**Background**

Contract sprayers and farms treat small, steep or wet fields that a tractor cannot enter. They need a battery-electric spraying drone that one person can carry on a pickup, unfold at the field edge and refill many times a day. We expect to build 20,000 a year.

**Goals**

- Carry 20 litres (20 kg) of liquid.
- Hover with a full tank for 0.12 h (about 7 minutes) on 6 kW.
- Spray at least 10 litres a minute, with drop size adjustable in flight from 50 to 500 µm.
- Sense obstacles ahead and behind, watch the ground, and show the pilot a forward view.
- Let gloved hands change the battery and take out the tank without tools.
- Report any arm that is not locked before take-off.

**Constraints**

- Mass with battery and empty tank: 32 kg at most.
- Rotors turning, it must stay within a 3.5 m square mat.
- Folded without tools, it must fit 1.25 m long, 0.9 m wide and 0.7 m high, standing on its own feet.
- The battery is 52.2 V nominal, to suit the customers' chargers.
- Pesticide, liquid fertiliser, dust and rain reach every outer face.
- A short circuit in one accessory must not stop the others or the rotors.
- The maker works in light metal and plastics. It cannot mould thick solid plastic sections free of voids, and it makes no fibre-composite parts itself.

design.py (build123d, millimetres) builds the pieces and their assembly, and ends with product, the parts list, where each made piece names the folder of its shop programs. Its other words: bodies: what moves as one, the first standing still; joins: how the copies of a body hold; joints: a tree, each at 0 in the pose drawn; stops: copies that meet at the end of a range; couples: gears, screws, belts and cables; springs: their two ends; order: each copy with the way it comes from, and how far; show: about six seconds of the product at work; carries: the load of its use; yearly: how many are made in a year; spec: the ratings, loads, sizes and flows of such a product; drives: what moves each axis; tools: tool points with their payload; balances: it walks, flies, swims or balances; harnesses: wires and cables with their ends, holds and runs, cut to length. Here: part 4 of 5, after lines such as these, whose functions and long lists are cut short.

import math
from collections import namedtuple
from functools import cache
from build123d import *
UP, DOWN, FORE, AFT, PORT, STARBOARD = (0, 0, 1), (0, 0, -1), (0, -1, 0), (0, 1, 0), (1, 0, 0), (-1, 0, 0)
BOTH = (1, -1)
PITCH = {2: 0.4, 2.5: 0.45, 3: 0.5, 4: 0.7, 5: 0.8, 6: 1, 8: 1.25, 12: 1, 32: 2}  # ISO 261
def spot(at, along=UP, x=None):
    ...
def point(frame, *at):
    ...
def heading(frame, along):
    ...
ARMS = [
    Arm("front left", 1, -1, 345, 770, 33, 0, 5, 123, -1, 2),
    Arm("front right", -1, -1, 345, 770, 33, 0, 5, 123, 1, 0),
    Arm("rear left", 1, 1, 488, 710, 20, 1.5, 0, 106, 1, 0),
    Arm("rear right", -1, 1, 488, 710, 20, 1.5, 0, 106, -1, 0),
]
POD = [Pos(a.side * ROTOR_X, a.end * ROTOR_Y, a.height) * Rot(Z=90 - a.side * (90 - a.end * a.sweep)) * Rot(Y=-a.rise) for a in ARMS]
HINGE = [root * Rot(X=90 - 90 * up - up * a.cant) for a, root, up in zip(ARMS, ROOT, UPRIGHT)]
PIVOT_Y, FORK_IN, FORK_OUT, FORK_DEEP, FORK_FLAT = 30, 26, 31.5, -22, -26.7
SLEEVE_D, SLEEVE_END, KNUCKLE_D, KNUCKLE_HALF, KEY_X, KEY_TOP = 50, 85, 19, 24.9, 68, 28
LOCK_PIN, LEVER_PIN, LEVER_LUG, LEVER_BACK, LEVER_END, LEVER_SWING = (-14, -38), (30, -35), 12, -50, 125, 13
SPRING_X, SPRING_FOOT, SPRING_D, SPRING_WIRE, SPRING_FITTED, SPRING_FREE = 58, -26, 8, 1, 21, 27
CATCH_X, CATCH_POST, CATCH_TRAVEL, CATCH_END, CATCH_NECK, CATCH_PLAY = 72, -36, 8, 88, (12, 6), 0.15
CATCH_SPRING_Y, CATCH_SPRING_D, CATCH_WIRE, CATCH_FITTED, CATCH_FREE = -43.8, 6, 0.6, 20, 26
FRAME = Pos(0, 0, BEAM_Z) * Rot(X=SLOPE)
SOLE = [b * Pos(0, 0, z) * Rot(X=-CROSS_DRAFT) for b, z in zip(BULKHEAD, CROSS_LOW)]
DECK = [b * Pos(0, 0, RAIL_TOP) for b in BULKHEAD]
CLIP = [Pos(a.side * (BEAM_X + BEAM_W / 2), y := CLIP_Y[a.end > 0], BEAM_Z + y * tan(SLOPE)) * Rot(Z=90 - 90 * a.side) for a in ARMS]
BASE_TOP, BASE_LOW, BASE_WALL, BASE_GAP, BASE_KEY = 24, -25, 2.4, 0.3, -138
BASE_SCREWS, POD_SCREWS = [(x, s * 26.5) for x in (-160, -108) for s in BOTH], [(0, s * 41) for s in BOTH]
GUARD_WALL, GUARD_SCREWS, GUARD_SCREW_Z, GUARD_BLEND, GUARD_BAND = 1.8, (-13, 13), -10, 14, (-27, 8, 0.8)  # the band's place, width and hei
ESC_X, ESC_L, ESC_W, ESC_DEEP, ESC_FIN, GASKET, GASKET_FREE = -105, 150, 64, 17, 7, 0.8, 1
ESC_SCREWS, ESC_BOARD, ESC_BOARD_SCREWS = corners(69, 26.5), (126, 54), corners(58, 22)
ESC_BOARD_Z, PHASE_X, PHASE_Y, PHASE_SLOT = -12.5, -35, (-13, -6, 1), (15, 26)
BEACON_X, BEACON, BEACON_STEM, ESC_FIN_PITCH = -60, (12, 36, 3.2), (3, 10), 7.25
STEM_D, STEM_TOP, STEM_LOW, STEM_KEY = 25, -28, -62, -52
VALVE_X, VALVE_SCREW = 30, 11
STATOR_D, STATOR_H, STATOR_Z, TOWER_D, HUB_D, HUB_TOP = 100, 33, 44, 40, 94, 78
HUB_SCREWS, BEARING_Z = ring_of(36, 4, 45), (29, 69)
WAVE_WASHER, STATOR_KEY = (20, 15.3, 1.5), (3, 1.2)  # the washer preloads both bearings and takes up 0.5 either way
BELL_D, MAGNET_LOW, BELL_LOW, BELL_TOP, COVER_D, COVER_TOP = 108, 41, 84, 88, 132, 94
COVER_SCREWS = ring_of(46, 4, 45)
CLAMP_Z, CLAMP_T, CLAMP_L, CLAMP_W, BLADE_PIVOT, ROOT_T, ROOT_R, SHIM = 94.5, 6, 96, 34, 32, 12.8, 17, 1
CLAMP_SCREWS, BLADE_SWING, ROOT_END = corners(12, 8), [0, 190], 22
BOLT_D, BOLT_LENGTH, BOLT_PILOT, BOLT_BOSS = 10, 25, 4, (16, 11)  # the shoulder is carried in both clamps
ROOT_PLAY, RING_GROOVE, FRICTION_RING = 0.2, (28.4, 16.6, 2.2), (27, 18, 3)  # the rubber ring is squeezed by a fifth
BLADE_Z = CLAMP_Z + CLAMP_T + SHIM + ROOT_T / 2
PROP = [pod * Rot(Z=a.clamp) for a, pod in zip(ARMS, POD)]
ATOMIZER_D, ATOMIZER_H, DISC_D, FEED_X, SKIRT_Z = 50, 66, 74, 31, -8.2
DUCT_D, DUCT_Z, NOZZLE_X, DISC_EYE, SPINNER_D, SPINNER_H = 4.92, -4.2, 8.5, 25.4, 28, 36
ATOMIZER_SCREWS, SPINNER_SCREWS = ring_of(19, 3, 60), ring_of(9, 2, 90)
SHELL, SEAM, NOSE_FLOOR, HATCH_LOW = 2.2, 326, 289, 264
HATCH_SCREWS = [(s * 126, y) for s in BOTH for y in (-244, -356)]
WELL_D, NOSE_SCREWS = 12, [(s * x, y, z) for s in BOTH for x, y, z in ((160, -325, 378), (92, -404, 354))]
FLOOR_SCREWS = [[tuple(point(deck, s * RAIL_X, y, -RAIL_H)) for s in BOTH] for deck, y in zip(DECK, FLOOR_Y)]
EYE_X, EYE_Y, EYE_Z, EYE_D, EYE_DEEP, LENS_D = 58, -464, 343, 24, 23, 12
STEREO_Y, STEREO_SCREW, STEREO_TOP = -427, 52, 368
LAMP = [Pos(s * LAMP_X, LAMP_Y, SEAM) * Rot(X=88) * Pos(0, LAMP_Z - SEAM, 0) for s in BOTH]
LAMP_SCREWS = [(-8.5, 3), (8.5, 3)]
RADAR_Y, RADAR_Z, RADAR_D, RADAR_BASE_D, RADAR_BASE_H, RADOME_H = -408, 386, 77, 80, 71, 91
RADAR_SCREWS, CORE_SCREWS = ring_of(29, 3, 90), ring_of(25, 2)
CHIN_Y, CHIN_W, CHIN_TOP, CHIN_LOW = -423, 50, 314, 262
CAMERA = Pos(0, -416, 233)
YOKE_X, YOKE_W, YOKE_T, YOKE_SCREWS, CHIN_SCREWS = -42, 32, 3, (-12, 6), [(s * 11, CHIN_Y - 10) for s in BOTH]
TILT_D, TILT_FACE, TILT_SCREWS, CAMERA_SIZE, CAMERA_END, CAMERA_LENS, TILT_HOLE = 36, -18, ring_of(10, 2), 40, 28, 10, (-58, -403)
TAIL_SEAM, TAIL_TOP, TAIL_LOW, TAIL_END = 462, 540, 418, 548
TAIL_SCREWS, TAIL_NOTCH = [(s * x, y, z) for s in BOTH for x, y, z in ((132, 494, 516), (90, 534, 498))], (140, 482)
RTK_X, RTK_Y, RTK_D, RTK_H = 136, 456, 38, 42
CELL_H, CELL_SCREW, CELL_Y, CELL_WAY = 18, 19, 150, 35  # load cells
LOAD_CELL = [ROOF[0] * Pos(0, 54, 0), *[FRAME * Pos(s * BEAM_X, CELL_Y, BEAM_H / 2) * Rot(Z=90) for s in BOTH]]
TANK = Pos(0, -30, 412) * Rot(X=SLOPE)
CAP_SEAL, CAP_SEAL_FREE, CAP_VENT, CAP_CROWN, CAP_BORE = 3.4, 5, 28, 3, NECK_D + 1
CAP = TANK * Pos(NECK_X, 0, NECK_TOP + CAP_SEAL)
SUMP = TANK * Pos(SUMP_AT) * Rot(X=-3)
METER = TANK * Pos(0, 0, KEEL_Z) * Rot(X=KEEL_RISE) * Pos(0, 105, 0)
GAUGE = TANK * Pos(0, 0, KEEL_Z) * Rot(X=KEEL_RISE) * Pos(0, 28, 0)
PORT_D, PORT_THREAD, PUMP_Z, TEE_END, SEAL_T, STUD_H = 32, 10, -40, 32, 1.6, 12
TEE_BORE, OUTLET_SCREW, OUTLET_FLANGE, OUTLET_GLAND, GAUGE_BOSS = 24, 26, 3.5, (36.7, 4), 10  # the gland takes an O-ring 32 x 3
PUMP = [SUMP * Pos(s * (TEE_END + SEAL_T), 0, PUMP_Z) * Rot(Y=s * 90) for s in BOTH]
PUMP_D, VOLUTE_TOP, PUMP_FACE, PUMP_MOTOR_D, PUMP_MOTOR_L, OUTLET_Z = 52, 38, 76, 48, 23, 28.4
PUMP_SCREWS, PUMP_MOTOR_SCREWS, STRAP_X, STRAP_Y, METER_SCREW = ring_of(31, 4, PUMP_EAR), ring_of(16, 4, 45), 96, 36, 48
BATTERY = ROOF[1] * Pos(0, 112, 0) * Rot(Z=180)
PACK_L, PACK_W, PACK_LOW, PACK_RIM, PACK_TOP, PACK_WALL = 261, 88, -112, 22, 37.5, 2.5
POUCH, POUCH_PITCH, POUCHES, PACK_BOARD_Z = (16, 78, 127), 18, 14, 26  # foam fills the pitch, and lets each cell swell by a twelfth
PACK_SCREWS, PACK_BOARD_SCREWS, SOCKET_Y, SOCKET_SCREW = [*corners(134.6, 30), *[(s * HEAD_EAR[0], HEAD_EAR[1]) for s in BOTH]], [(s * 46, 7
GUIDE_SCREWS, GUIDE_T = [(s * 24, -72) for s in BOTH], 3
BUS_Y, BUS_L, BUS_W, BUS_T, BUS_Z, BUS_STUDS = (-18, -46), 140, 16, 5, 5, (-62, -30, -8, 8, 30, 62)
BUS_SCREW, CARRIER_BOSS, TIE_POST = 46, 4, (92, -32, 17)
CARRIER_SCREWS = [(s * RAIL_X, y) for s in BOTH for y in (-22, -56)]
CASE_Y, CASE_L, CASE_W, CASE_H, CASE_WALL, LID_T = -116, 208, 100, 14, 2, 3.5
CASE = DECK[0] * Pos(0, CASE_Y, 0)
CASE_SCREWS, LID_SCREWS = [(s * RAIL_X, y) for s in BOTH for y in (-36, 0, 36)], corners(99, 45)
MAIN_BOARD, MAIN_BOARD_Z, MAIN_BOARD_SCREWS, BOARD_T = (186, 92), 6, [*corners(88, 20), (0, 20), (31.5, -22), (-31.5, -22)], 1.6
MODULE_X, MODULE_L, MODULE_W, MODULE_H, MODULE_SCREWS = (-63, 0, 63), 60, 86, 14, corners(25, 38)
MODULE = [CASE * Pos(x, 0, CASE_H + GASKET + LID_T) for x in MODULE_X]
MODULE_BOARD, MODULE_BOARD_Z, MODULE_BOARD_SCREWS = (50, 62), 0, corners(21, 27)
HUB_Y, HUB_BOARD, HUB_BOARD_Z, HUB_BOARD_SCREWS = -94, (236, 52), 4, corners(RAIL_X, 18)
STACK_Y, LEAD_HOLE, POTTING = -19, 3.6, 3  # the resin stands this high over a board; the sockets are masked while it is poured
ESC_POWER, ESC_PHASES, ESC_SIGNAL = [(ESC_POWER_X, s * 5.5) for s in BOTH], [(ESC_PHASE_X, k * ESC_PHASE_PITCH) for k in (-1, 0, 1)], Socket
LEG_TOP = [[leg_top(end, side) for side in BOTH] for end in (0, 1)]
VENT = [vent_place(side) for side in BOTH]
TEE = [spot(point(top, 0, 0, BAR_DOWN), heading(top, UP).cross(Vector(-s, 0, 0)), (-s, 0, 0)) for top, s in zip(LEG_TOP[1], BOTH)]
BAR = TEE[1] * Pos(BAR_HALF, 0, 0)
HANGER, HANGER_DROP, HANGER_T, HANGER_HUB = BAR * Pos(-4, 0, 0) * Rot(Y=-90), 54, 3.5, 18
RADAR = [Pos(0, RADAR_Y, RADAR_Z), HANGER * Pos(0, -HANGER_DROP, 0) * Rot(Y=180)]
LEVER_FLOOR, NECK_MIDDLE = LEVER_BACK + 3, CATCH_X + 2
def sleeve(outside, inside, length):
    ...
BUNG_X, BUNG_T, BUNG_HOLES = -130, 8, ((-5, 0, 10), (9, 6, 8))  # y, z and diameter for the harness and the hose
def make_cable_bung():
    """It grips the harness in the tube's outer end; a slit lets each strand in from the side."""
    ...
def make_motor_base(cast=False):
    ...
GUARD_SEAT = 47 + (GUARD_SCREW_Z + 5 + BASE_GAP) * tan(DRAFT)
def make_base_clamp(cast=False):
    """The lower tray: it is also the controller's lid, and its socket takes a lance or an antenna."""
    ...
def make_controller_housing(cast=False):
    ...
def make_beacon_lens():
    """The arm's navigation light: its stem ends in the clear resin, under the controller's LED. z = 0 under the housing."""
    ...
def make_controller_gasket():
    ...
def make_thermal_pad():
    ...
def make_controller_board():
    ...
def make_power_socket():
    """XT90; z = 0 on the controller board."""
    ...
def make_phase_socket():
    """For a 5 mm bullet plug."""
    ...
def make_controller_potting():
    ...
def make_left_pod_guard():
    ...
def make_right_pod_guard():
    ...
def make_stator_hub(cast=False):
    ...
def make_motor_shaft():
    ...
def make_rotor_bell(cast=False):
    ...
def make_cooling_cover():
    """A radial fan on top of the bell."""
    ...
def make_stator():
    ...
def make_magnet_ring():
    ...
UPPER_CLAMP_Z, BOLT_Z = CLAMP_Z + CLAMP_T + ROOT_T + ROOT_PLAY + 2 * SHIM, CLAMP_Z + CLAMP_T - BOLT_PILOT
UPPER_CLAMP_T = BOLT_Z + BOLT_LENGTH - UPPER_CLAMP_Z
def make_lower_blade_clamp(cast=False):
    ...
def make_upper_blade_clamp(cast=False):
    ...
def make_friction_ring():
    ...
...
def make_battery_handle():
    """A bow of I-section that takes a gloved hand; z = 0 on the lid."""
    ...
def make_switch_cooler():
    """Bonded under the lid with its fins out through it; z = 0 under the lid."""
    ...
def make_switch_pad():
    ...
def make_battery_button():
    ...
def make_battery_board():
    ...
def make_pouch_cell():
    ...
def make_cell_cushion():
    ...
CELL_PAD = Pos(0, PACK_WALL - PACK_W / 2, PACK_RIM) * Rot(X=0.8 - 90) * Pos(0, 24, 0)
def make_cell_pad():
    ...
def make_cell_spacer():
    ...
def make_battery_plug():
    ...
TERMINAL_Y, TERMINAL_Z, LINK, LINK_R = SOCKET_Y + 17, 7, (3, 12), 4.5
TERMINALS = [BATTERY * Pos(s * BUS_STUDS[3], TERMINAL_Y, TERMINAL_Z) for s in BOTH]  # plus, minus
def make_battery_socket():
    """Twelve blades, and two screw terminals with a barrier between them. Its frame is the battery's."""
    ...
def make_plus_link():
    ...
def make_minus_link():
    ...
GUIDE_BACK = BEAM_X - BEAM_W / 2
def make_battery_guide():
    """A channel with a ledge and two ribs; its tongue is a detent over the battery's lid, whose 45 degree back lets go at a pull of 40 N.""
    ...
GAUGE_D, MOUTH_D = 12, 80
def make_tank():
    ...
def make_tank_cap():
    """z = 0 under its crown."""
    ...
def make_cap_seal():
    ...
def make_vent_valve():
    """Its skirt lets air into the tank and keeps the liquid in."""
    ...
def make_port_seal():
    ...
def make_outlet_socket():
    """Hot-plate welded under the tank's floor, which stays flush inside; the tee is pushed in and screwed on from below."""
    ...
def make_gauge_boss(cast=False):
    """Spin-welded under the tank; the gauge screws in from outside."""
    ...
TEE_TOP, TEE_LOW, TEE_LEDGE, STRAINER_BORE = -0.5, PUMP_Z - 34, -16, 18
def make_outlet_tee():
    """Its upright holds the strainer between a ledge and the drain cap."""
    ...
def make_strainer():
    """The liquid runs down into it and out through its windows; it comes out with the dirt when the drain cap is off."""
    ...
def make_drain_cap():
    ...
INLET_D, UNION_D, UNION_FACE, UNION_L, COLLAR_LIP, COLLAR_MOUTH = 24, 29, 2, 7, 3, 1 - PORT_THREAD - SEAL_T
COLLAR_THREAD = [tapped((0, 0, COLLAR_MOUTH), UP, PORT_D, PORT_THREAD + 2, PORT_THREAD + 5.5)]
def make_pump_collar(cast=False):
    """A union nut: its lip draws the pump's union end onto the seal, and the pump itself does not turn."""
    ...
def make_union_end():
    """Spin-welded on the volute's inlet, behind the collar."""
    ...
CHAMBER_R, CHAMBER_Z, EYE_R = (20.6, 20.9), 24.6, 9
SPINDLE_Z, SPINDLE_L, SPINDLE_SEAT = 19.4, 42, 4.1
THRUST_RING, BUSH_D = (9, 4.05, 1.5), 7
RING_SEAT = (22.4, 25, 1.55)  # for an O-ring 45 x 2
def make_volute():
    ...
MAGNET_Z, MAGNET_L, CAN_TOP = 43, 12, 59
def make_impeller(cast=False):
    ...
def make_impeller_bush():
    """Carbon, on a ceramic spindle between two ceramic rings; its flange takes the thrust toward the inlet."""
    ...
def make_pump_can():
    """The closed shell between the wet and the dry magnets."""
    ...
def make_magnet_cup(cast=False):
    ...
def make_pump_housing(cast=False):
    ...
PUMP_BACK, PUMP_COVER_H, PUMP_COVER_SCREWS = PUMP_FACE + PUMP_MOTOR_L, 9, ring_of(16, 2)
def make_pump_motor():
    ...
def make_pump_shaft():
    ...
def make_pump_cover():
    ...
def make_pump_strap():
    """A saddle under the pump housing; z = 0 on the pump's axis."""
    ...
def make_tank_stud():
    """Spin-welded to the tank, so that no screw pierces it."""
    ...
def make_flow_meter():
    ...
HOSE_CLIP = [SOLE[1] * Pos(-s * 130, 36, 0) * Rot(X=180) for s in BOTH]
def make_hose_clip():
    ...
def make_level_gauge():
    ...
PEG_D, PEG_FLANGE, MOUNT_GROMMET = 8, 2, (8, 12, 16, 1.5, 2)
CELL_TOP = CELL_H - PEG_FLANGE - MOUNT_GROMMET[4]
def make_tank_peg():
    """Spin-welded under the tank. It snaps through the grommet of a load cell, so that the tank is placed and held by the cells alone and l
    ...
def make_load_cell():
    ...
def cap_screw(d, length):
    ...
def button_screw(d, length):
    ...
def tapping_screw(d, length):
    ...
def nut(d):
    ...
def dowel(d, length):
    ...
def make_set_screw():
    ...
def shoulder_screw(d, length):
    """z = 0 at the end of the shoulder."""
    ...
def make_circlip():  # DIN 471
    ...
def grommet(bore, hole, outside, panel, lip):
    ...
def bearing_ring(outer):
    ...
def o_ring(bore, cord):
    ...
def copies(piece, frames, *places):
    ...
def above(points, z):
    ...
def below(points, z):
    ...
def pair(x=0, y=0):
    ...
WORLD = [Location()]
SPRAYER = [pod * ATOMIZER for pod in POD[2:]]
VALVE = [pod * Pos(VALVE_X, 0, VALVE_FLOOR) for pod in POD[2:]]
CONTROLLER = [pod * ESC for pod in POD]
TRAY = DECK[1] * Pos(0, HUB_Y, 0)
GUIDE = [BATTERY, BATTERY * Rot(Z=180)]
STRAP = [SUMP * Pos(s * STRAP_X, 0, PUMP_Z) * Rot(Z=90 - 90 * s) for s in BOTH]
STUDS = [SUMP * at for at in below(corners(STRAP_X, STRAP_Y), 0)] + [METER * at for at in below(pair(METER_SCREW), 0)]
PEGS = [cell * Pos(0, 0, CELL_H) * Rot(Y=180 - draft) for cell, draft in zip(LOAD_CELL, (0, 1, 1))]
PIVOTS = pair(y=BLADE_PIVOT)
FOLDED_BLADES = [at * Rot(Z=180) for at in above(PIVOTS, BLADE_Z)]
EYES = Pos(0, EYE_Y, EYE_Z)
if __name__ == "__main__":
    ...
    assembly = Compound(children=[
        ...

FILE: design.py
        *copies(button_screw(4, 10), HINGE, Pos(KEY_X, 0, KEY_TOP), Pos(KEY_X, 0, -KEY_TOP) * Rot(X=180)),  # Sleeve screw
        *copies(make_cable_bung(), POD, spot((BUNG_X, 0, 0), PORT, AFT)),  # Cable bung
        *copies(make_motor_base(), POD),  # Motor base
        *copies(make_base_clamp(), POD),  # Base clamp
        *copies(button_screw(4, 35), POD, *above(BASE_SCREWS, BASE_TOP)),  # Base screw
        *copies(button_screw(4, 35), POD, *below(POD_SCREWS, BASE_LOW)),  # Pod screw
        *copies(make_controller_housing(), CONTROLLER),  # Controller housing
        *copies(make_controller_gasket(), CONTROLLER),  # Controller gasket
        *copies(make_beacon_lens(), CONTROLLER, Pos(BEACON_X, 0, -ESC_DEEP)),  # Beacon lens
        *copies(make_thermal_pad(), CONTROLLER, Pos(0, 0, 2 - ESC_DEEP)),  # Thermal pad
        *copies(make_controller_board(), CONTROLLER, Pos(0, 0, ESC_BOARD_Z)),  # Controller board
        *copies(cap_screw(2.5, 6), CONTROLLER, *above(ESC_BOARD_SCREWS, ESC_BOARD_Z + BOARD_T)),  # Controller board screw
        *copies(make_power_socket(), CONTROLLER, Pos(0, 0, ESC_BOARD_Z + BOARD_T)),  # Power socket
        *copies(make_phase_socket(), CONTROLLER, *above(ESC_PHASES, ESC_BOARD_Z + BOARD_T)),  # Phase socket
        *copies(make_controller_potting(), CONTROLLER),  # Controller potting
        *copies(cap_screw(3, 25), CONTROLLER, *below(ESC_SCREWS, -ESC_DEEP)),  # Controller screw
        *copies(make_left_pod_guard(), POD),  # Left pod guard
        *copies(make_right_pod_guard(), POD),  # Right pod guard
        *copies(cap_screw(4, 8), POD, *[spot((x, s * (GUARD_SEAT + GUARD_WALL), GUARD_SCREW_Z), (0, s, 0)) for s in BOTH for x in GUARD_SCREWS]),  # Guard screw
        *copies(make_stator_hub(), POD),  # Stator hub
        *copies(cap_screw(5, 12), POD, *below(HUB_SCREWS, BASE_TOP - BASE_WALL)),  # Hub screw
        *copies(make_stator(), POD, Pos(0, 0, STATOR_Z)),  # Stator
        *copies(bearing_ring(True), POD, *[Pos(0, 0, z) for z in BEARING_Z]),  # Bearing outer ring
        *copies(bearing_ring(False), POD, *[Pos(0, 0, z) for z in BEARING_Z]),  # Bearing inner ring
        *copies(make_motor_shaft(), PROP),  # Motor shaft
        *copies(make_circlip(), PROP, Pos(0, 0, BEARING_Z[0] - 1.05)),  # Circlip
        *copies(sleeve(*WAVE_WASHER), PROP, Pos(0, 0, HUB_TOP)),  # Wave washer
        *copies(make_rotor_bell(), PROP),  # Rotor bell
        *copies(make_magnet_ring(), PROP, Pos(0, 0, MAGNET_LOW)),  # Magnet ring
        *copies(make_cooling_cover(), PROP),  # Cooling cover
        *copies(button_screw(3, 10), PROP, *above(COVER_SCREWS, COVER_TOP)),  # Cover screw
        *copies(make_lower_blade_clamp(), PROP, Pos(0, 0, CLAMP_Z)),  # Lower blade clamp
        *copies(make_upper_blade_clamp(), PROP, Pos(0, 0, UPPER_CLAMP_Z)),  # Upper blade clamp
        *copies(cap_screw(4, 35), PROP, *above(CLAMP_SCREWS, UPPER_CLAMP_Z + UPPER_CLAMP_T)),  # Clamp screw
        *copies(make_anticlockwise_blade(), PROP[1:3], *FOLDED_BLADES),  # Anticlockwise blade
        *copies(make_clockwise_blade(), PROP[::3], *FOLDED_BLADES),  # Clockwise blade
        *copies(make_anticlockwise_spar(), PROP[1:3], *FOLDED_BLADES),  # Anticlockwise spar
        *copies(make_clockwise_spar(), PROP[::3], *FOLDED_BLADES),  # Clockwise spar
        *copies(sleeve(32, BOLT_D + 0.2, SHIM), PROP, *above(PIVOTS, CLAMP_Z + CLAMP_T), *above(PIVOTS, UPPER_CLAMP_Z - SHIM)),  # Blade washer
        *copies(make_friction_ring(), PROP, *above(PIVOTS, BLADE_Z + ROOT_T / 2 - RING_GROOVE[2])),  # Friction ring
        *copies(shoulder_screw(BOLT_D, BOLT_LENGTH), PROP, *above(PIVOTS, BOLT_Z)),  # Blade bolt
        *copies(make_link_antenna(), POD[:2]),  # Link antenna
        *copies(make_lance(), POD[2:]),  # Lance
        *copies(button_screw(4, 6), POD, spot((0, 16.5, STEM_KEY), AFT)),  # Stem screw
        *copies(make_spray_valve(), VALVE),  # Spray valve
        *copies(cap_screw(3, 8), VALVE, *below(pair(y=VALVE_SCREW), BASE_LOW - VALVE_FLOOR)),  # Valve screw

        *copies(make_atomizer_housing(), SPRAYER),  # Atomizer housing
        *copies(tapping_screw(2.9, 6.5), SPRAYER, spot((0, 15.52, ATOMIZER_KEY), AFT)),  # Lance screw
        *copies(make_atomizer_base(), SPRAYER),  # Atomizer base
        *copies(make_duct_ball(), SPRAYER, Pos(DISC_D / 2 - 1.4, 0, DUCT_Z)),  # Duct ball
        *copies(button_screw(3, 10), SPRAYER, *below(ATOMIZER_SCREWS, -2.5)),  # Atomizer screw
        *copies(make_atomizer_pad(), SPRAYER, Pos(0, 0, SPINNER_H)),  # Atomizer pad
        *copies(make_atomizer_motor(), SPRAYER),  # Atomizer motor
        *copies(make_atomizer_shaft(), SPRAYER),  # Atomizer shaft
        *copies(button_screw(3, 8), SPRAYER, *below(SPINNER_SCREWS, -2.5)),  # Atomizer motor screw
        *copies(make_upper_disc(), SPRAYER),  # Upper disc
        *copies(make_lower_disc(), SPRAYER),  # Lower disc
        *copies(sleeve(7, 3.2, 0.5), SPRAYER, Pos(0, 0, DISC_Z[2] - 0.5)),  # Disc washer
        *copies(button_screw(3, 8), SPRAYER, Pos(0, 0, DISC_Z[2] - 0.5) * Rot(X=180)),  # Disc screw
        *copies(make_bus_carrier(), DECK),  # Bus carrier
        *copies(button_screw(3, 10), DECK, *above(CARRIER_SCREWS, 2.6)),  # Carrier screw
        *copies(make_bus_bar(), DECK, *[Pos(0, y, BUS_Z) for y in BUS_Y]),  # Bus bar
        *copies(tapping_screw(2.9, 13), DECK, *above([(s * BUS_SCREW, y) for y in BUS_Y for s in BOTH], BUS_Z + BUS_T)),  # Bus screw
        *copies(make_feed_fuse(), FEED_FUSE),  # Feed fuse
        *copies(make_arm_fuse(), ARM_FUSE),  # Arm fuse
        *copies(cap_screw(5, 6), DECK, *above([(x, y) for s, y in zip(BOTH, BUS_Y) for x in BUS_STUDS if x != s * BUS_STUDS[2]], BUS_Z + BUS_T + 1)),  # Lug screw
        DECK[1] * make_plus_link(),  # Plus link-1
        DECK[1] * make_minus_link(),  # Minus link-1
        *copies(cap_screw(5, 8), [*TERMINALS, *[DECK[1] * Pos(s * BUS_STUDS[2], y, BUS_Z + BUS_T) for s, y in zip(BOTH, BUS_Y)]], Pos(0, 0, LINK[0])),  # Link screw
        *copies(make_hose_clip(), HOSE_CLIP),  # Hose clip
        CASE * make_board_case(),  # Board case-1
        CASE * make_vent_membrane(),  # Vent membrane-1
        *copies(button_screw(3, 10), [CASE], *above(CASE_SCREWS, 2.6)),  # Case screw
        *copies(make_socket_gasket(), [CASE], *above(pair(y=PLUG_ROW), PLUG_RIM_TOP)),  # Socket gasket
        CASE * Pos(0, 0, MAIN_BOARD_Z) * make_distribution_board(),  # Distribution board-1
        *copies(make_module_socket(), [CASE], *above([(x, STACK_Y) for x in MODULE_X], MAIN_BOARD_Z + BOARD_T)),  # Module socket
        *copies(cap_screw(2.5, 5), [CASE], *above(MAIN_BOARD_SCREWS, MAIN_BOARD_Z + BOARD_T)),  # Distribution board screw
        CASE * Pos(0, 0, CASE_H) * make_case_gasket(),  # Case gasket-1
        CASE * Pos(0, 0, CASE_H + GASKET) * make_case_lid(),  # Case lid-1
        *copies(cap_screw(3, 10), [CASE], *above(LID_SCREWS, CASE_H + GASKET + LID_T)),  # Lid screw
        *copies(make_module_gasket(), MODULE),  # Module gasket
        *copies(make_module_cover(), MODULE[:2], Pos(0, 0, GASKET)),  # Module cover
        MODULE[0] * Pos(0, 0, GASKET) * make_spray_board(),  # Spray board-1
        MODULE[1] * Pos(0, 0, GASKET) * make_flight_board(),  # Flight board-1
        MODULE[2] * Pos(0, 0, GASKET) * make_radio_module(),  # Radio module-1
        *copies(cap_screw(2.5, 6), MODULE[:2], *below(MODULE_BOARD_SCREWS, GASKET)),  # Module board screw
        *copies(button_screw(3, 18), MODULE, *above(MODULE_SCREWS, GASKET + MODULE_H)),  # Module screw
        TRAY * make_tail_tray(),  # Tail tray-1
        TRAY * Pos(0, 0, HUB_BOARD_Z) * make_tail_board(),  # Tail board-1
        TRAY * make_tail_potting(),  # Tail potting-1
        *copies(button_screw(3, 12), [TRAY], *above(HUB_BOARD_SCREWS, HUB_BOARD_Z + BOARD_T)),  # Tail board screw
        make_upper_nose_shell(),  # Upper nose shell-1
        make_lower_nose_shell(),  # Lower nose shell-1
        make_belly_hatch(),  # Belly hatch-1
        make_upper_tail_shell(),  # Upper tail shell-1
        make_lower_tail_shell(),  # Lower tail shell-1
        *[Pos(at) * Pos(0, 0, SHELL) * cap_screw(4, 8) for end in (0, 1) for at in roof_wells(end)],  # Roof screw
        *copies(tapping_screw(2.9, 9.5), [Pos(at) for at in (*NOSE_SCREWS, *TAIL_SCREWS)], *below([(0, 0)], -SHELL)),  # Shell screw
        *copies(tapping_screw(2.9, 9.5), WORLD, *below(HATCH_SCREWS, NOSE_FLOOR - SHELL)),  # Hatch screw
        *copies(cap_screw(3, 12), [Pos(at) for row in FLOOR_SCREWS for at in row], *below([(0, 0)], -SHELL)),  # Floor screw
        *copies(make_vent_grille(), VENT),  # Vent grille
        *copies(make_lamp_housing(), LAMP),  # Lamp housing
        *copies(make_lamp_module(), LAMP),  # Lamp module
        *copies(tapping_screw(2.9, 13), LAMP, *below(LAMP_SCREWS, -SHELL)),  # Lamp screw
        EYES * make_front_stereo_camera(),  # Front stereo camera-1
        *copies(make_eye_bezel(), [EYES], *[spot((s * EYE_X, 0, 0), FORE) for s in BOTH]),  # Eye bezel
        BELLY_EYES * make_belly_stereo_camera(),  # Belly stereo camera-1
        *copies(tapping_screw(2.9, 9.5), [Pos(0, STEREO_Y, 0)], *below(pair(STEREO_SCREW), STEREO_TOP - 2)),  # Stereo screw
        *copies(tapping_screw(2.9, 9.5), [BELLY_EYES], *[spot((s * 40, BELLY_SEAT + 3, 0), AFT) for s in BOTH]),  # Stereo screw
        *copies(make_radar_base(), RADAR),  # Radar base
        *copies(make_radar_gasket(), RADAR, Pos(0, 0, RADAR_FLOOR)),  # Radar gasket
        *copies(make_radar_core(), RADAR, Pos(0, 0, CORE_SEAT)),  # Radar core
        *copies(make_radome(), RADAR, Pos(0, 0, RADAR_BASE_H - 3)),  # Radome
        *copies(cap_screw(3, 8), RADAR, *above(CORE_SCREWS, CORE_SEAT + 2)),  # Core screw
        *[radar * at * cap_screw(3, 8) for radar, grip in zip(RADAR, (SHELL, HANGER_T)) for at in below(RADAR_SCREWS, -grip)],  # Radar screw
        *copies(make_rtk_antenna(), [Pos(0, RTK_Y, 0)], *above(pair(RTK_X), TAIL_TOP)),  # RTK antenna
        *copies(nut(12), [Pos(0, RTK_Y, 0)], *below(pair(RTK_X), TAIL_TOP - SHELL)),  # Antenna nut
        Pos(*TILT_HOLE, NOSE_FLOOR) * grommet(3.6, 11, 14, SHELL, 1.5),  # Grommet-1
        make_gimbal_mount(),  # Gimbal mount-1
        *copies(tapping_screw(2.9, 9.5), WORLD, *below(CHIN_SCREWS, CHIN_TOP - SHELL)),  # Mount screw
        CAMERA * make_gimbal_yoke(),  # Gimbal yoke-1
        *copies(tapping_screw(2.9, 9.5), [CAMERA], *below([(x, 0) for x in YOKE_SCREWS], YOKE_TOP - YOKE_T)),  # Yoke screw
        CAMERA * make_gimbal_stator(),  # Gimbal stator-1
        CAMERA * make_gimbal_rotor(),  # Gimbal rotor-1
        *copies(cap_screw(2.5, 8), [CAMERA], *[spot((x, y, z), out) for x, out in ((YOKE_X, STARBOARD), (TILT_FACE + 2, PORT)) for y, z in TILT_SCREWS]),  # Gimbal screw
        CAMERA * make_camera_housing(),  # Camera housing-1
        CAMERA * make_camera_lid(),  # Camera lid-1
        CAMERA * make_pilot_camera(),  # Pilot camera-1
        *copies(make_battery_guide(), GUIDE),  # Battery guide
        *copies(button_screw(4, 8), GUIDE, *[spot((GUIDE_BACK - GUIDE_T, y, z), STARBOARD) for y, z in GUIDE_SCREWS]),  # Guide screw
        BATTERY * make_battery_socket(),  # Battery socket-1
        *copies(button_screw(4, 10), [BATTERY * Pos(0, SOCKET_Y, 0)], *above(pair(SOCKET_SCREW), 4)),  # Battery socket screw
        BATTERY * make_battery_case(),  # Battery case-1
        BATTERY * make_battery_lid(),  # Battery lid-1
        BATTERY * Pos(0, 0, PACK_TOP) * make_battery_handle(),  # Battery handle-1
        *copies(tapping_screw(3.5, 13), [BATTERY], *below(HANDLE_SCREWS, PACK_TOP - PACK_WALL)),  # Handle screw
        BATTERY * Pos(0, COOLER_Y, PACK_TOP - PACK_WALL) * make_switch_cooler(),  # Switch cooler-1
        BATTERY * Pos(0, COOLER_Y, SWITCH_TOP) * make_switch_pad(),  # Switch pad-1
        BATTERY * Pos(0, 0, PACK_LOW + PACK_WALL) * make_cell_cushion(),  # Cell cushion-1
        *copies(make_cell_pad(), GUIDE, CELL_PAD),  # Cell pad
        *copies(make_pouch_cell(), [BATTERY], *[Pos(x, 0, POUCH_Z) for x in POUCH_X]),  # Pouch cell
        *copies(make_cell_spacer(), [BATTERY], *[Pos(x + POUCH[0] / 2, 0, POUCH_Z + POUCH[2] / 2) * Rot(Y=90) for x in (POUCH_X[0] - POUCH_PITCH, *POUCH_X)]),  # Cell spacer
        BATTERY * Pos(0, 0, PACK_BOARD_Z) * make_battery_board(),  # Battery board-1
        BATTERY * Pos(0, SOCKET_Y, 0) * make_battery_plug(),  # Battery plug-1
        BATTERY * Pos(BUTTON_X, 0, PACK_BOARD_Z + BOARD_T) * make_battery_button(),  # Power button-1
        *copies(tapping_screw(2.9, 9.5), [BATTERY], *above(PACK_BOARD_SCREWS, PACK_BOARD_Z + BOARD_T), *above(PACK_SCREWS, PACK_RIM + PACK_WALL)),  # Battery screw
        *copies(make_load_cell(), LOAD_CELL),  # Load cell
        *copies(button_screw(4, 10), LOAD_CELL[:1], *above(pair(CELL_SCREW), 4)),  # Front load cell screw
        *copies(button_screw(4, 14), LOAD_CELL[1:], *above(pair(CELL_SCREW), 4)),  # Side load cell screw
        *copies(grommet(*MOUNT_GROMMET), LOAD_CELL, Pos(0, 0, CELL_TOP - MOUNT_GROMMET[3])),  # Tank grommet
        *copies(make_tank_peg(), PEGS),  # Tank peg
        TANK * make_tank(),  # Tank-1
        CAP * make_tank_cap(),  # Tank cap-1
        CAP * Pos(0, CAP_VENT, 0) * make_vent_valve(),  # Vent valve-1
        CAP * Pos(0, 0, -CAP_SEAL_FREE) * make_cap_seal(),  # Cap seal-1
        *copies(make_tank_stud(), STUDS),  # Tank stud
        GAUGE * make_gauge_boss(),  # Gauge boss-1
        GAUGE * Pos(0, 0, -GAUGE_BOSS) * make_level_gauge(),  # Level gauge-1
        SUMP * make_outlet_socket(),  # Outlet socket-1
        SUMP * make_outlet_tee(),  # Outlet tee-1
        SUMP * Pos(0, 0, OUTLET_GLAND[1] / 2 - STUD_H) * o_ring(PORT_D, 3),  # Outlet O-ring-1
        *copies(tapping_screw(3.5, 13), [SUMP], *below(pair(y=OUTLET_SCREW), -STUD_H - OUTLET_FLANGE)),  # Outlet screw
        SUMP * make_strainer(),  # Strainer-1
        SUMP * Pos(0, 0, TEE_LOW - SEAL_T) * make_drain_cap(),  # Drain cap-1
        *copies(make_port_seal(), [*PUMP, SUMP * Pos(0, 0, TEE_LOW)], Pos(0, 0, -SEAL_T)),  # Port seal
        *copies(make_pump_collar(), PUMP),  # Pump collar
        *copies(make_union_end(), PUMP),  # Union end
        *copies(make_volute(), PUMP),  # Volute
        *copies(o_ring(45, 2), PUMP, Pos(0, 0, VOLUTE_TOP - RING_SEAT[2] / 2)),  # Pump O-ring
        *copies(make_pump_can(), PUMP),  # Pump can
        *copies(dowel(4, SPINDLE_L), PUMP, Pos(0, 0, SPINDLE_Z)),  # Pump spindle
        *copies(make_impeller(), PUMP),  # Impeller
        *copies(make_impeller_bush(), PUMP),  # Impeller bush
        *copies(sleeve(*THRUST_RING), PUMP, *[Pos(0, 0, z - THRUST_RING[2]) for z in (CHAMBER_Z, CAN_TOP - 1.6)]),  # Thrust ring
        *copies(sleeve(22, 10, MAGNET_L), PUMP, Pos(0, 0, MAGNET_Z)),  # Impeller magnet
        *copies(sleeve(38, 29, MAGNET_L), PUMP, Pos(0, 0, MAGNET_Z)),  # Drive magnet
        *copies(make_magnet_cup(), PUMP),  # Magnet cup
        *copies(make_set_screw(), PUMP, spot((7, 0, 70), PORT)),  # Cup screw
        *copies(make_pump_housing(), PUMP),  # Pump housing
        *copies(tapping_screw(2.9, 13), PUMP, *below(PUMP_SCREWS, VOLUTE_TOP - 3.5)),  # Volute screw
        *copies(make_pump_motor(), PUMP),  # Pump motor
        *copies(make_pump_shaft(), PUMP),  # Pump shaft
        *copies(button_screw(3, 8), PUMP, *below(PUMP_MOTOR_SCREWS, PUMP_FACE - 3)),  # Pump motor screw
        *copies(make_pump_cover(), PUMP, Pos(0, 0, PUMP_BACK)),  # Pump cover
        *copies(button_screw(3, 14), PUMP, *above(PUMP_COVER_SCREWS, PUMP_BACK + PUMP_COVER_H)),  # Pump cover screw
        *copies(make_pump_strap(), STRAP),  # Pump strap
        *copies(tapping_screw(3.5, 38), STRAP, *below(pair(y=STRAP_Y), -3)),  # Strap screw
        METER * make_flow_meter(),  # Flow meter-1
        *copies(tapping_screw(3.5, 13), [METER], *below(pair(METER_SCREW), -STUD_H - 4)),  # Meter screw
    ])


# ======== The product


def of(name, k=0, each=1):
    """The copies of a piece that belong to unit k."""
    return [f"{name}-{k * each + i + 1}" for i in range(each)]


def one(name, k=0):
    return f"{name}-{k + 1}"


def tube(k):
    return one(("Front arm tube", "Rear arm tube")[k // 2], k % 2)


def clip(k):
    return one(("Front arm clip", "Rear arm clip")[k // 2], k % 2)


def blades(k, what="blade"):
    return of(f"{'Anticlockwise' if ARMS[k].spin > 0 else 'Clockwise'} {what}", k // 2, 2)


BLACK, DARK, GREY, PAINT = "#1e1e21 plastic", "#3c3c42 plastic", "#7d7c82 plastic", "#28282c paint"
MADE = [  # material, finish, pieces
    ("aluminium A380", PAINT, ["Front crossbeam", "Rear crossbeam", "Hinge seat", "Root sleeve", "Lock lever", "Front leg socket", "Rear leg socket", "Radar hanger", "Motor base", "Base clamp",
                               "Controller housing", "Stator hub", "Rotor bell", "Lower blade clamp", "Upper blade clamp", "Board case", "Case lid", "Module cover", "Atomizer housing", "Switch cooler"]),
    ("aluminium A380", "#4a4a52 paint", ["Radar base"]),
    ("aluminium A380", "aluminium", ["Magnet cup"]),
    ("aluminium 6063-T6", "#45453f paint", ["Side beam", "Nose rail", "Tail rail", "Gimbal yoke"]),
    ("aluminium 6061-T6", PAINT, ["Left leg hoop", "Right leg hoop", "Crossbar", "Lance"]),
    ("stainless steel 303", "stainless steel", ["Motor shaft"]),
    ("stainless steel 304", "stainless steel", ["Lever spring", "Catch spring"]),
    ("copper", PAINT, ["Bus bar", "Plus link", "Minus link"]),
    ("ASA", GREY, ["Upper nose shell", "Lower nose shell", "Upper tail shell", "Lower tail shell", "Eye bezel"]),
    ("ASA", "#9998a0 plastic", ["Radome"]),
    ("ASA", DARK, ["Belly hatch", "Vent grille", "Lamp housing", "Gimbal mount", "Camera housing", "Camera lid"]),
    ("PP", "#2c2b30 plastic", ["Left pod guard", "Right pod guard", "Tank cap"]),
    ("PC", "clear", ["Beacon lens"]),
    ("TPU", BLACK, ["Front arm clip", "Rear arm clip"]),
    ("PA6-GF30", BLACK, ["Tee body", "Tee cap", "Cooling cover", "Battery guide", "Pump strap", "Pump housing", "Pump cover", "Safety catch", "Catch button", "Battery handle"]),
    ("PA6-GF30", "#38383a plastic", ["Anticlockwise blade", "Clockwise blade", "Anticlockwise spar", "Clockwise spar"]),
    ("PA6-GF30 V0", BLACK, ["Bus carrier", "Tail tray"]),
    ("PP-GF30", BLACK, ["Atomizer base", "Upper disc", "Lower disc", "Outlet tee", "Pump collar", "Volute", "Union end"]),
    ("PPS-GF40", BLACK, ["Impeller", "Pump can"]),
    ("PC-ABS V0", "#55565a plastic", ["Battery case", "Battery lid"]),
    ("HDPE", "#a5a4ae plastic", ["Tank", "Tank stud", "Tank peg", "Outlet socket", "Gauge boss"]),
    ("silicone", "grey rubber", ["Controller gasket", "Case gasket", "Module gasket", "Thermal pad", "Atomizer pad", "Switch pad"]),
    ("rubber FKM", "black rubber", ["Port seal"]),  # soft pieces are drawn at their free size
    ("rubber EPDM", "black rubber", ["Friction ring", "Cable bung", "Trunk grommet"]),
    ("foam", "black foam", ["Cap seal", "Cell cushion", "Cell pad", "Cell spacer", "Socket gasket", "Radar gasket"]),  # closed-cell
    ("FR4", "green", ["Controller board", "Distribution board", "Flight board", "Spray board", "Tail board", "Battery board"]),
]
STANDARD = {  # screws that go into metal come with a locking and sealing patch
    "ISO4762 M2.5x5": ["Distribution board screw"], "ISO4762 M2.5x6": ["Controller board screw", "Module board screw"], "ISO4762 M2.5x8": ["Gimbal screw"],
    "ISO4762 M3x8": ["Valve screw", "Core screw", "Radar screw"], "ISO4762 M3x10": ["Lid screw"], "ISO4762 M3x12": ["Floor screw"], "ISO4762 M3x25": ["Controller screw"],
    "ISO4762 M4x8": ["Guard screw", "Roof screw"], "ISO4762 M4x12": ["Rail screw"], "ISO4762 M4x35": ["Clamp screw"],
    "ISO4762 M5x6": ["Lug screw"], "ISO4762 M5x8": ["Link screw"], "ISO4762 M5x12": ["Hub screw"], "ISO4762 M5x14": ["Socket screw"], "ISO4762 M5x20": ["Beam screw"],
    "ISO4762 M6x14": ["Seat screw"],
    "ISO7380 M3x8": ["Atomizer motor screw", "Disc screw", "Pump motor screw"], "ISO7380 M3x10": ["Atomizer screw", "Cover screw", "Carrier screw", "Case screw"], "ISO7380 M3x12": ["Tail board screw"],
    "ISO7380 M3x18": ["Module screw"], "ISO7380 M3x14": ["Pump cover screw"], "ISO7380 M4x6": ["Stem screw"], "ISO7380 M4x8": ["Guide screw"], "ISO7380 M4x14": ["Side load cell screw"],
    "ISO7380 M4x10": ["Sleeve screw", "Battery socket screw", "Clip screw", "Front load cell screw"], "ISO7380 M4x35": ["Base screw", "Pod screw", "Hanger screw"], "ISO7380 M4x40": ["Leg screw"],
    "TAPPING 2.9x6.5": ["Lance screw"], "TAPPING 2.9x13": ["Bus screw", "Lamp screw", "Volute screw"], "TAPPING 3.5x13": ["Tee screw", "Meter screw", "Outlet screw", "Handle screw"], "TAPPING 3.5x32": ["Crossbar screw"], "TAPPING 3.5x38": ["Strap screw"],
    "TAPPING 2.9x9.5": ["Catch screw", "Shell screw", "Hatch screw", "Stereo screw", "Mount screw", "Yoke screw", "Battery screw"],
    "ISO10511 M4": ["Leg nut", "Hanger nut"], "ISO7040 M6": ["Pivot nut"], "ISO4035 M12x1": ["Antenna nut"], "ISO7089 M3": ["Disc washer"], "ISO7089 M8": ["Pivot washer"],
    "ISO2338 5x12": ["Seat dowel"], "ISO4026 M3x5": ["Cup screw"], "BEARING 6002": ["Bearing inner ring", "Bearing outer ring"],
}


def thread(male, d, at, along, length, pitch=None):
    return {"male": male, "d": d, "pitch": pitch or PITCH[d], "from": Vector(at), "to": Vector(at) + Vector(along) * length}


def unit(name, grams, finish=BLACK, material="ABS", **more):
    return {"bought": name, "grams": grams, "finish": finish, "material": material, **more}


MAIN_MOTOR = "frameless brushless outrunner motor 100 x 33, 48 KV, 52 V 4000 W"
SPINNER_MOTOR = "sealed brushless motor 28 x 36 with driver, 52 V 100 W, 12000 rpm"
PUMP_MOTOR = "sealed brushless motor 48 x 23 with driver, 52 V 120 W, 11000 rpm"
TILT_MOTOR = "hollow-shaft gimbal motor 36 x 21 with driver and magnetic encoder, 12 V 4 W"
RESIN = "clear two-part polyurethane potting resin, Shore A 50"
UNITS = {
    "Front arm tube": unit("roll-wrapped carbon fibre tube 42 x 38 x 664, cut and drilled", 260, "#232326 plastic", "carbon fibre"),
    "Rear arm tube": unit("roll-wrapped carbon fibre tube 42 x 38 x 604, cut and drilled", 235, "#232326 plastic", "carbon fibre"),
    "Pivot bush": unit("flanged composite bush 8 x 10 x 9.5, flange 15", 2.75, "zinc steel", "mild steel strip with sintered bronze and PTFE lining"),
    "Pivot bolt": unit("shoulder screw 8 x 65, M6, ISO 7379, 12.9", 33, "zinc steel", "alloy steel 12.9", threads=[thread(True, 6, (0, 0, -2.6), DOWN, 8.4)]),
    "Lock pin": unit("grooved pin 8 x 65, half-length taper grooves, ISO 8745", 25, "stainless steel", "stainless steel 303"),
    "Lever pin": unit("grooved pin 6 x 32, third-length centre grooves, ISO 8742", 7, "stainless steel", "stainless steel 303"),
    "Lock switch": unit("inductive proximity switch M5, 1.5 mm on all metals, 5 V", 4, "stainless steel", "stainless steel 304", threads=[thread(True, 5, (0, 0, 0), DOWN, 13)]),
    "Stator": unit(MAIN_MOTOR, 900, "copper", "electrical steel M270-35A"),
    "Magnet ring": unit(MAIN_MOTOR, 330, "#403d42 paint", "steel C45"),
    "Circlip": unit("shaft circlip DIN 471 15 x 1, groove 14.3 x 1.1", 0.7, "stainless steel", "stainless spring steel 301", flexible=True),
    "Wave washer": unit("wave spring washer 20 x 15.3 x 0.4, 2.6 high free, 70 N at 1.5", 0.4, "stainless steel", "stainless spring steel 301"),
    "Blade washer": unit("ptfe washer 10.2 x 32 x 1", 1.6, "white plastic", "PTFE"),
    "Blade bolt": unit("shoulder screw 10 x 25, M8, ISO 7379, 12.9", 30, "zinc steel", "alloy steel 12.9", threads=[thread(True, 8, (0, 0, -3.1), DOWN, 9.9)]),
    "Link antenna": unit("dipole antenna 2.4 and 5.8 GHz with 25 mm foot and coax lead", 28),
    "RTK antenna": unit("helical RTK GNSS antenna, M12 stud", 35, GREY, "ASA", threads=[thread(True, 12, (0, 0, 0), DOWN, 12, 1)]),
    "Spray valve": unit("solenoid valve 2/2, closed at rest, 12 V 5 W, 6 mm barbs", 70, material="PP", threads=[thread(False, 3, (x, y, 0), UP, 7) for x, y in pair(y=VALVE_SCREW)]),
    "Atomizer motor": unit(SPINNER_MOTOR, 85, PAINT, "aluminium 6061-T6", threads=[thread(False, 3, (x, y, 0), UP, 7) for x, y in SPINNER_SCREWS]),
    "Atomizer shaft": unit(SPINNER_MOTOR, 5, "stainless steel", "stainless steel 316", threads=[thread(False, 3, (0, 0, DISC_Z[2] + 0.3), UP, 8.7)]),
    "Pump motor": unit(PUMP_MOTOR, 165, PAINT, "aluminium 6061-T6", threads=[*[thread(False, 3, (x, y, PUMP_FACE), UP, 7) for x, y in PUMP_MOTOR_SCREWS],
                                                                              *[thread(False, 3, (x, y, PUMP_BACK), DOWN, 7) for x, y in PUMP_COVER_SCREWS]]),
    "Pump shaft": unit(PUMP_MOTOR, 5, "stainless steel", "stainless steel 316"),
    "Impeller magnet": unit("four-pole ring magnet 22 x 10 x 12, PPS-encapsulated", 24, material="neodymium"),
    "Drive magnet": unit("four-pole ring magnet 38 x 29 x 12", 42, "nickel", "neodymium"),
    "Pump O-ring": {"bought": "ORING 45x2", "material": "rubber FKM"},
    "Outlet O-ring": {"bought": "ORING 32x3", "material": "rubber FKM"},
    "Duct ball": {"bought": "BALL 5", "material": "stainless steel 316"},
    "Pump spindle": unit("ground alumina shaft 4 x 42", 2, "white plastic", "alumina ceramic"),
    "Thrust ring": unit("lapped alumina thrust ring 4 x 9 x 1.5", 0.3, "white plastic", "alumina ceramic"),
    "Impeller bush": unit("flanged carbon bush 4 x 7 x 31, flange 9", 1.5, material="carbon graphite"),
    "Strainer": unit("line strainer element 24 x 60, 50-mesh stainless gauze on a cage", 5, material="PP"),
    "Tank grommet": unit("rubber grommet for a 12 mm hole, 12 x 8, 1.5 mm panel", 0.9, "black rubber", "rubber EPDM", flexible=True),
    "Gimbal stator": unit(TILT_MOTOR, 24, "#3c3c42 paint", "aluminium 6061-T6", threads=[thread(False, 2.5, (YOKE_X + YOKE_T, y, z), PORT, 6) for y, z in TILT_SCREWS]),
    "Gimbal rotor": unit(TILT_MOTOR, 20, "#3c3c42 paint", "aluminium 6061-T6", threads=[thread(False, 2.5, (TILT_FACE, y, z), STARBOARD, 7) for y, z in TILT_SCREWS]),
    "Pilot camera": unit("sealed wide-angle camera module, 5 V 2 W", 26),
    "Front stereo camera": unit("stereo camera module, 116 mm base, top flange, 12 V 3 W", 45),
    "Belly stereo camera": unit("stereo camera module, 116 mm base, face flange, 12 V 3 W", 35),
    "Lamp module": unit("twin LED spotlight module with driver, 12 V 6 W", 22, "chrome", "aluminium 6061-T6"),
    "Radar core": unit("phased-array radar module 24 GHz, 12 V 10 W", 190, "aluminium", "aluminium 6061-T6"),
    "Radio module": unit("sealed radio link and RTK receiver module, 12 V 8 W, two built-in antennas", 95, PAINT, "aluminium A380"),
    "Grommet": unit("rubber grommet for an 11 mm hole, bore 3.6", 0.7, "black rubber", "rubber", flexible=True),
    "Drain cap": unit("ribbed blanking cap M32 x 2", 9, material="PP", threads=[thread(False, PORT_D, (0, 0, 0), UP, 11)]),
    "Vent valve": unit("umbrella valve 14, fluororubber, for a 3 mm hole in a 3 mm wall", 0.3, "black rubber", "rubber FKM"),
    "Vent membrane": unit("self-adhesive ePTFE vent 19 x 0.3, open 9, IP67, 2 l/min at 70 mbar", 0.1, "white plastic", "ePTFE on acrylic adhesive"),
    "Hose clip": unit("adhesive-backed nylon clip for 8 mm hose", 1.5, material="PA6"),
    "Module socket": unit("socket strip 2 x 8, 2.54 pitch", 1.2, material="PBT-GF30 V0"),
    "Power socket": unit("XT90 socket, upright, board mount, 45 A (90 A peak)", 7, "yellow plastic", "PA6 V0"),
    "Phase socket": unit("gold-plated socket for a 5 mm bullet plug, board mount, 80 A", 1.5, "brass", "brass C360"),
    "Controller potting": unit(f"{RESIN}, 35 ml", 38, "clear", "polyurethane rubber"),
    "Tail potting": unit(f"{RESIN}, 65 ml", 70, "clear", "polyurethane rubber"),
    "Pouch cell": unit("lithium pouch cell 3.73 V 15.5 Ah 15C (25C for 10 s), 16 x 78 x 127", 375, "aluminium", "lithium polymer"),
    "Battery plug": unit("twelve-blade battery connector, board half, 80 V 250 A (400 A for 10 s)", 54, material="PBT-GF30 V0"),
    "Battery socket": unit("twelve-blade battery connector, frame half with M5 terminals, 80 V 250 A (400 A for 10 s)", 82, material="PBT-GF30 V0",
                           threads=[thread(False, 5, (s * BUS_STUDS[3], TERMINAL_Y, TERMINAL_Z), DOWN, 6) for s in BOTH]),
    "Feed fuse": unit("sealed fuse 10 A 125 V DC with M5 ring tongue and AWG16 lead", 7, material="PBT-GF30 V0"),
    "Arm fuse": unit("sealed fuse 100 A 80 V DC with M5 ring tongue and AWG10 lead", 13, material="PBT-GF30 V0"),
    "Power button": unit("sealed lit push button 12 mm, board mount", 4),
    "Load cell": unit("ring load cell 30 kg, push and pull, with flange", 45, "stainless steel", "stainless steel 304"),
    "Flow meter": unit("two-channel electromagnetic flow meter with 8 mm quick couplings at its outlets, 12 V 2 W, CAN", 150, material="PP"),
    "Level gauge": unit("capacitive level probe M12 with seal, 12 V", 20, material="PP", threads=[thread(True, 12, (0, 0, 0), UP, 14, 1)]),
}
PORT_THREADS = {
    "Outlet tee": [thread(True, PORT_D, at, along, PORT_THREAD) for at, along in (((0, 0, TEE_LOW), UP), ((TEE_END, 0, PUMP_Z), STARBOARD), ((-TEE_END, 0, PUMP_Z), PORT))],
    "Gauge boss": [thread(False, GAUGE_D, (0, 0, 0), DOWN, GAUGE_BOSS)],
    "Pump collar": [thread(False, PORT_D, (0, 0, COLLAR_MOUTH), UP, COLLAR_THREAD[0].thread)],
}
PIECES = {name: {"folder": name.lower().replace(" ", "_"), "material": material, "finish": finish} for material, finish, names in MADE for name in names}
PIECES |= {name: {"bought": size, "finish": "stainless steel"} for size, names in STANDARD.items() for name in names} | UNITS
for name, threads in PORT_THREADS.items():
    PIECES[name]["threads"] = threads

BODIES, JOINTS, JOINS, STOPS, SPRINGS, DRIVES, COUPLES = {"frame": ["Front crossbeam-1"]}, [], [], [], [], [], []


def members(k, *singles, **several):
    return [one(name, k) for name in singles] + [copy for name, each in several.items() for copy in of(name.replace("_", " "), k, each)]


def joint(name, on, copies, frame, at=(0, 0, 0), axis=UP, **more):
    BODIES[name] = copies
    JOINTS.append({"name": name, "type": "hinge", "on": on, "moves": name, "at": point(frame, *at), "axis": heading(frame, axis), **more})

for k, a in enumerate(ARMS):
    arm, lock, catch, rotor = (f"{a.name} {what}" for what in ("arm", "lock", "catch", "rotor"))
    carried = members(k, "Root sleeve", "Lever pin", "Lever spring", "Cable bung", "Motor base", "Base clamp", "Controller housing", "Controller gasket", "Thermal pad", "Controller board", "Left pod guard",
                      "Right pod guard", "Stator hub", "Stator", "Stem screw", "Beacon lens", "Power socket", "Controller potting", Pivot_bush=2, Sleeve_screw=2, Base_screw=4, Pod_screw=2, Controller_board_screw=4, Controller_screw=4,
                      Guard_screw=4, Hub_screw=4, Bearing_outer_ring=2, Phase_socket=3)
    carried += [one("Link antenna", k)] if a.end < 0 else members(k - 2, "Lance", "Spray valve", "Atomizer housing", "Lance screw", "Atomizer base", "Duct ball", "Atomizer motor", "Atomizer pad", Valve_screw=2,
                                                                  Atomizer_screw=3, Atomizer_motor_screw=2)
    first = {f"{ARMS[k - 2].name} catch": CATCH_TRAVEL, f"{ARMS[k - 2].name} lock": LEVER_SWING, f"{ARMS[k - 2].name} arm": ARMS[k - 2].fold} if a.end > 0 else {}
    joint(arm, "frame", [tube(k), *carried], HINGE[k], (0, PIVOT_Y, 0), range=[0, a.fold], after={**first, catch: CATCH_TRAVEL, lock: LEVER_SWING}, holds_by=[one("Lock lever", k), one("Lock pin", k)])  # folded, its clip holds it
    joint(lock, arm, members(k, "Lock lever", "Catch spring"), HINGE[k], (*LEVER_PIN, 0), range=[0, LEVER_SWING], after={catch: CATCH_TRAVEL})
    joint(catch, lock, members(k, "Safety catch", "Catch button", "Catch screw"), HINGE[k], (NECK_MIDDLE, LEVER_BACK + 1.5, 0), PORT, type="slide", range=[0, CATCH_TRAVEL])
    STOPS += [{"joint": catch, "at": at, "between": members(k, "Safety catch", "Lock lever")} for at in (0, CATCH_TRAVEL)]
    SPRINGS.append({"copy": one("Catch spring", k), "from": [lock, point(HINGE[k], CATCH_END + CATCH_FITTED, CATCH_SPRING_Y, 0)], "to": [catch, point(HINGE[k], CATCH_END, CATCH_SPRING_Y, 0)]})
    joint(rotor, arm, members(k, "Rotor bell", "Motor shaft", "Circlip", "Wave washer", "Magnet ring", "Cooling cover", "Lower blade clamp", "Upper blade clamp", Bearing_inner_ring=2, Cover_screw=4,
                              Clamp_screw=4, Blade_washer=4, Blade_bolt=2), POD[k], (0, 0, BELL_LOW), (0, 0, a.spin))
    for i, s in enumerate(BOTH):
        ring, spar = one("Friction ring", 2 * k + i), blades(k, "spar")[i]
        JOINS.append([blades(k)[i], spar, "overmould"])
        joint(f"{a.name} blade {i + 1}", rotor, [blades(k)[i], spar, ring], PROP[k], (0, s * BLADE_PIVOT, BLADE_Z), (0, 0, -s), range=BLADE_SWING, holds_by=[of("Blade washer", k, 4)[2 + i], ring])
    DRIVES.append({"joint": rotor, "by": [one("Stator", k), one("Magnet ring", k)], "rated": 9, "peak": 18, "speed": 15000})
    STOPS += [{"joint": arm, "at": 0, "between": [one("Root sleeve", k), one("Hinge seat", k)]}, {"joint": arm, "at": a.fold, "between": [tube(k), clip(k)]},
              {"joint": lock, "at": 0, "between": [one("Lock lever", k), one("Lock pin", k)]}, {"joint": lock, "at": LEVER_SWING, "between": [one("Lock lever", k), tube(k)]}]
    SPRINGS.append({"copy": one("Lever spring", k), "from": [arm, point(HINGE[k], SPRING_X, SPRING_FOOT, 0)], "to": [lock, point(HINGE[k], SPRING_X, SPRING_FOOT - SPRING_FITTED, 0)]})
    JOINS += [[tube(k), one("Root sleeve", k), "glue"], [one("Thermal pad", k), one("Controller housing", k), "glue"],
              [one("Lock pin", k), one("Hinge seat", k), "press"], [one("Lever pin", k), one("Root sleeve", k), "press"],
              [one("Stator", k), one("Stator hub", k), "glue"], [one("Magnet ring", k), one("Rotor bell", k), "glue"], [one("Motor shaft", k), one("Rotor bell", k), "glue"],
              [one("Circlip", k), one("Motor shaft", k), "snap"], [one("Cable bung", k), tube(k), "press"], [one("Trunk grommet", k), ("Front crossbeam-1", "Rear crossbeam-1")[k // 2], "glue"]]
    JOINS += [[copy, one("Controller housing", k), "glue"] for copy in members(k, "Controller potting", "Beacon lens")]
    JOINS += [[copy, one("Controller board", k), "solder"] for copy in members(k, "Power socket", Phase_socket=3)]
    JOINS += [[copy, one(seat, k), "press"] for name, seat in (("Pivot bush", "Root sleeve"), ("Bearing outer ring", "Stator hub")) for copy in of(name, k, 2)]
    JOINS += [[copy, one("Motor shaft", k), "glue"] for copy in of("Bearing inner ring", k, 2)]  # retaining compound, which sets under the preload
    JOINS += [[copy, ("Front crossbeam-1", "Rear crossbeam-1")[k // 2], "press"] for copy in of("Seat dowel", k, 2)]

for k, side in enumerate(("left", "right")):
    joint(f"{side} atomizer", f"rear {side} arm", members(k, "Atomizer shaft", "Upper disc", "Lower disc", "Disc washer", "Disc screw"), SPRAYER[k], axis=DOWN)
    joint(f"{side} pump", "frame", members(k, "Pump shaft", "Magnet cup", "Drive magnet", "Cup screw"), PUMP[k], (0, 0, PUMP_FACE + 10))
    joint(f"{side} impeller", "frame", members(k, "Impeller", "Impeller bush", "Impeller magnet"), PUMP[k], (0, 0, MAGNET_Z))
    COUPLES.append({"follows": f"{side} impeller", "drive": f"{side} pump", "ratio": 1, "between": [one("Impeller magnet", k), one("Drive magnet", k)]})  # a magnetic coupling, no gears
    DRIVES += [{"joint": f"{side} atomizer", "by": [one("Atomizer motor", k), one("Atomizer shaft", k)], "rated": 0.08, "peak": 0.16, "speed": 72000},
               {"joint": f"{side} pump", "by": [one("Pump motor", k), one("Pump shaft", k)], "rated": 0.09, "peak": 0.2, "speed": 66000}]
    JOINS += [[one("Impeller magnet", k), one("Impeller", k), "glue"], [one("Drive magnet", k), one("Magnet cup", k), "glue"],
              *[[copy, one("Radar base", k), "glue"] for copy in members(k, "Radome", "Radar gasket")], [one("Vent grille", k), "Upper nose shell-1", "glue"], ["Battery lid-1", one("Battery guide", k), "snap"],
              [one("Hose clip", k), "Rear crossbeam-1", "glue"], [*members(k, "Duct ball", "Atomizer base"), "press"], [*members(k, "Atomizer pad", "Atomizer motor"), "glue"],
              [*members(k, "Union end", "Volute"), "weld"], [*members(k, "Impeller bush", "Impeller"), "press"], [*members(k, "Pump spindle", "Pump can"), "glue"],
              *[[copy, one("Pump spindle", k), "glue"] for copy in of("Thrust ring", k, 2)]]

joint("camera", "frame", ["Gimbal rotor-1", "Camera housing-1", "Camera lid-1", "Pilot camera-1", *of("Gimbal screw", 1, 2)], CAMERA, (TILT_FACE - 8, 0, 0), PORT, range=[-15, 90])
DRIVES.append({"joint": "camera", "by": ["Gimbal stator-1", "Gimbal rotor-1"], "rated": 0.03, "peak": 0.06, "speed": 90})
JOINS += [[copy, "Front stereo camera-1", "glue"] for copy in of("Eye bezel", 0, 2)] + [[copy, "Distribution board-1", "solder"] for copy in of("Module socket", 0, 3)]
JOINS += [["Tail potting-1", "Tail tray-1", "glue"], *[[copy, "Board case-1", "glue"] for copy in members(0, "Vent membrane", Socket_gasket=2)]]
JOINS += [["Tank cap-1", "Tank-1", "snap"], ["Vent valve-1", "Tank cap-1", "snap"], ["Grommet-1", "Lower nose shell-1", "snap"]]  # the cap is a bayonet with a detent
JOINS += [*[[copy, "Battery case-1", "glue"] for copy in ("Cell cushion-1", *of("Cell pad", 0, 2))], ["Camera lid-1", "Camera housing-1", "glue"], ["Cap seal-1", "Tank cap-1", "press"],
          *[[copy, "Battery board-1", "solder"] for copy in ("Battery plug-1", "Power button-1", *of("Pouch cell", 0, POUCHES))],
          *[[copy, "Tank-1", "weld"] for copy in members(0, "Outlet socket", "Gauge boss", Tank_stud=6, Tank_peg=3)],
          *[[one("Tank grommet", k), one(name, k), "snap"] for k in range(3) for name in ("Load cell", "Tank peg")],
          *[[one("Cell spacer", k), one("Pouch cell", min(k, POUCHES - 1)), "glue"] for k in range(POUCHES + 1)], ["Switch cooler-1", "Battery lid-1", "glue"], ["Switch pad-1", "Switch cooler-1", "glue"]]


def put(copies, frame=WORLD[0], source=UP, travel=40, **more):
    return {"put": [copies] if isinstance(copies, str) else copies, "from": heading(frame, source), "travel": travel, **more}


def led(copies, frame, *moves):
    return {"put": [copies] if isinstance(copies, str) else copies, "path": [heading(frame, move) for move in moves]}


def poured(copy):
    return {"put": [copy], "in_place": "poured"}


def group(name, first, *steps):
    return {"group": name, "steps": [{"put": [first] if isinstance(first, str) else first}, *steps]}


def frame_steps():
    steps = [{"put": ["Front crossbeam-1"]}]
    for k in (0, 1):
        steps += [put(one("Side beam", k), FRAME, AFT, 80), put(of("Beam screw", k, 2), FRAME, FORE)]
    steps += [put("Rear crossbeam-1", FRAME, AFT, 80), put(of("Beam screw", 1, 4), FRAME, AFT)]
    for end, name in enumerate(("Nose rail", "Tail rail")):
        steps += [put(of(name, 0, 2) + of("Trunk grommet", end, 2), DECK[end], FORE), put(of("Rail screw", end, 4), DECK[end], AFT)]
    for k, at in enumerate(HINGE):
        steps += [put(of("Seat dowel", k, 2), at, PORT), put(one("Hinge seat", k), at, PORT), put(of("Seat screw", k, 4), at, PORT, 60), put(members(k, "Lock pin", "Lock switch"), at, UP, 70),
                  put(clip(k), CLIP[k], PORT), put(of("Clip screw", k, 2), CLIP[k], PORT, 20)]
    for k, side in enumerate(("Left", "Right")):
        fitted = [step for end, name in enumerate(("Front leg socket", "Rear leg socket")) for step in
                  (put(one(name, k), LEG_TOP[end][k], DOWN, 60), put(one("Leg screw", 2 * end + k), LEG_TOP[end][k], PORT, 50), put(one("Leg nut", 2 * end + k), LEG_TOP[end][k], STARBOARD))]
        steps += [group(f"leg {k}", f"{side} leg hoop-1", *fitted), put(f"@leg {k}", source=DOWN),
                  put(one("Battery guide", k), GUIDE[k], STARBOARD), put(of("Guide screw", k, 2), GUIDE[k], STARBOARD)]
    steps += [put(of("Socket screw", end, 4), SOLE[end], DOWN, 20) for end in (0, 1)]
    for k, at in enumerate(LOAD_CELL):
        steps += [put(one("Load cell", k), at), put([one("Tank grommet", k), *(of("Side load cell screw", k - 1, 2) if k else of("Front load cell screw", 0, 2))], at)]
    steps += [radar_group(1), group("crossbar", "Radar hanger-1", put("@radar 1", RADAR[1]), put(of("Radar screw", 1, 3), RADAR[1], DOWN), put("Crossbar-1", BAR, PORT, 220),
                                    put("Hanger screw-1", HANGER, PORT), put("Hanger nut-1", HANGER, STARBOARD)), put("@crossbar", source=AFT, travel=100)]
    for k, at in enumerate(TEE):
        steps += [put(one("Tee body", k), at, DOWN), put(one("Tee cap", k), at), put(members(k, "Crossbar screw", Tee_screw=2), at)]
    return steps


def radar_group(k):
    at = RADAR[k]
    return group(f"radar {k}", one("Radar base", k), *[put(copy, at, UP, 90) for copy in members(k, "Radar gasket", "Radar core")], put(of("Core screw", k, 2), at, UP, 160), put(one("Radome", k), at, UP, 110))


def electric_steps():
    steps = []
    for end in (0, 1):
        steps += [put(one("Bus carrier", end)), put(of("Carrier screw", end, 4)), put(of("Bus bar", end, 2)), put(of("Bus screw", end, 4)), put([one("Feed fuse", end), *of("Arm fuse", end, 2)])]
    steps += [put(of("Lug screw", 0, 20), travel=15),  # each is tightened when its harness is laid
              put(of("Hose clip", 0, 2), source=DOWN), put("Battery socket-1"), put(of("Battery socket screw", 0, 2), BATTERY),
              put(["Plus link-1", "Minus link-1"]), put(of("Link screw", 0, 2), BATTERY), put(of("Link screw", 1, 2)),
              put("Tail tray-1"), put("Tail board-1"), put(of("Tail board screw", 0, 4)), poured("Tail potting-1"),
              put("Board case-1"), put(of("Case screw", 0, 6)), put("Vent membrane-1", source=DOWN), put(of("Socket gasket", 0, 2)), group("backplane", "Distribution board-1", put(of("Module socket", 0, 3))), put("@backplane"),
              put(of("Distribution board screw", 0, 7)), put("Case gasket-1"), put("Case lid-1"),
              put(of("Lid screw", 0, 4)), put(of("Module gasket", 0, 3))]
    for k, board in enumerate(("Spray board-1", "Flight board-1")):
        steps += [group(f"module {k}", one("Module cover", k), put(board, source=DOWN), put(of("Module board screw", k, 4), source=DOWN)), put(f"@module {k}")]
    return steps + [put("Radio module-1"), put(of("Module screw", 0, 12))]
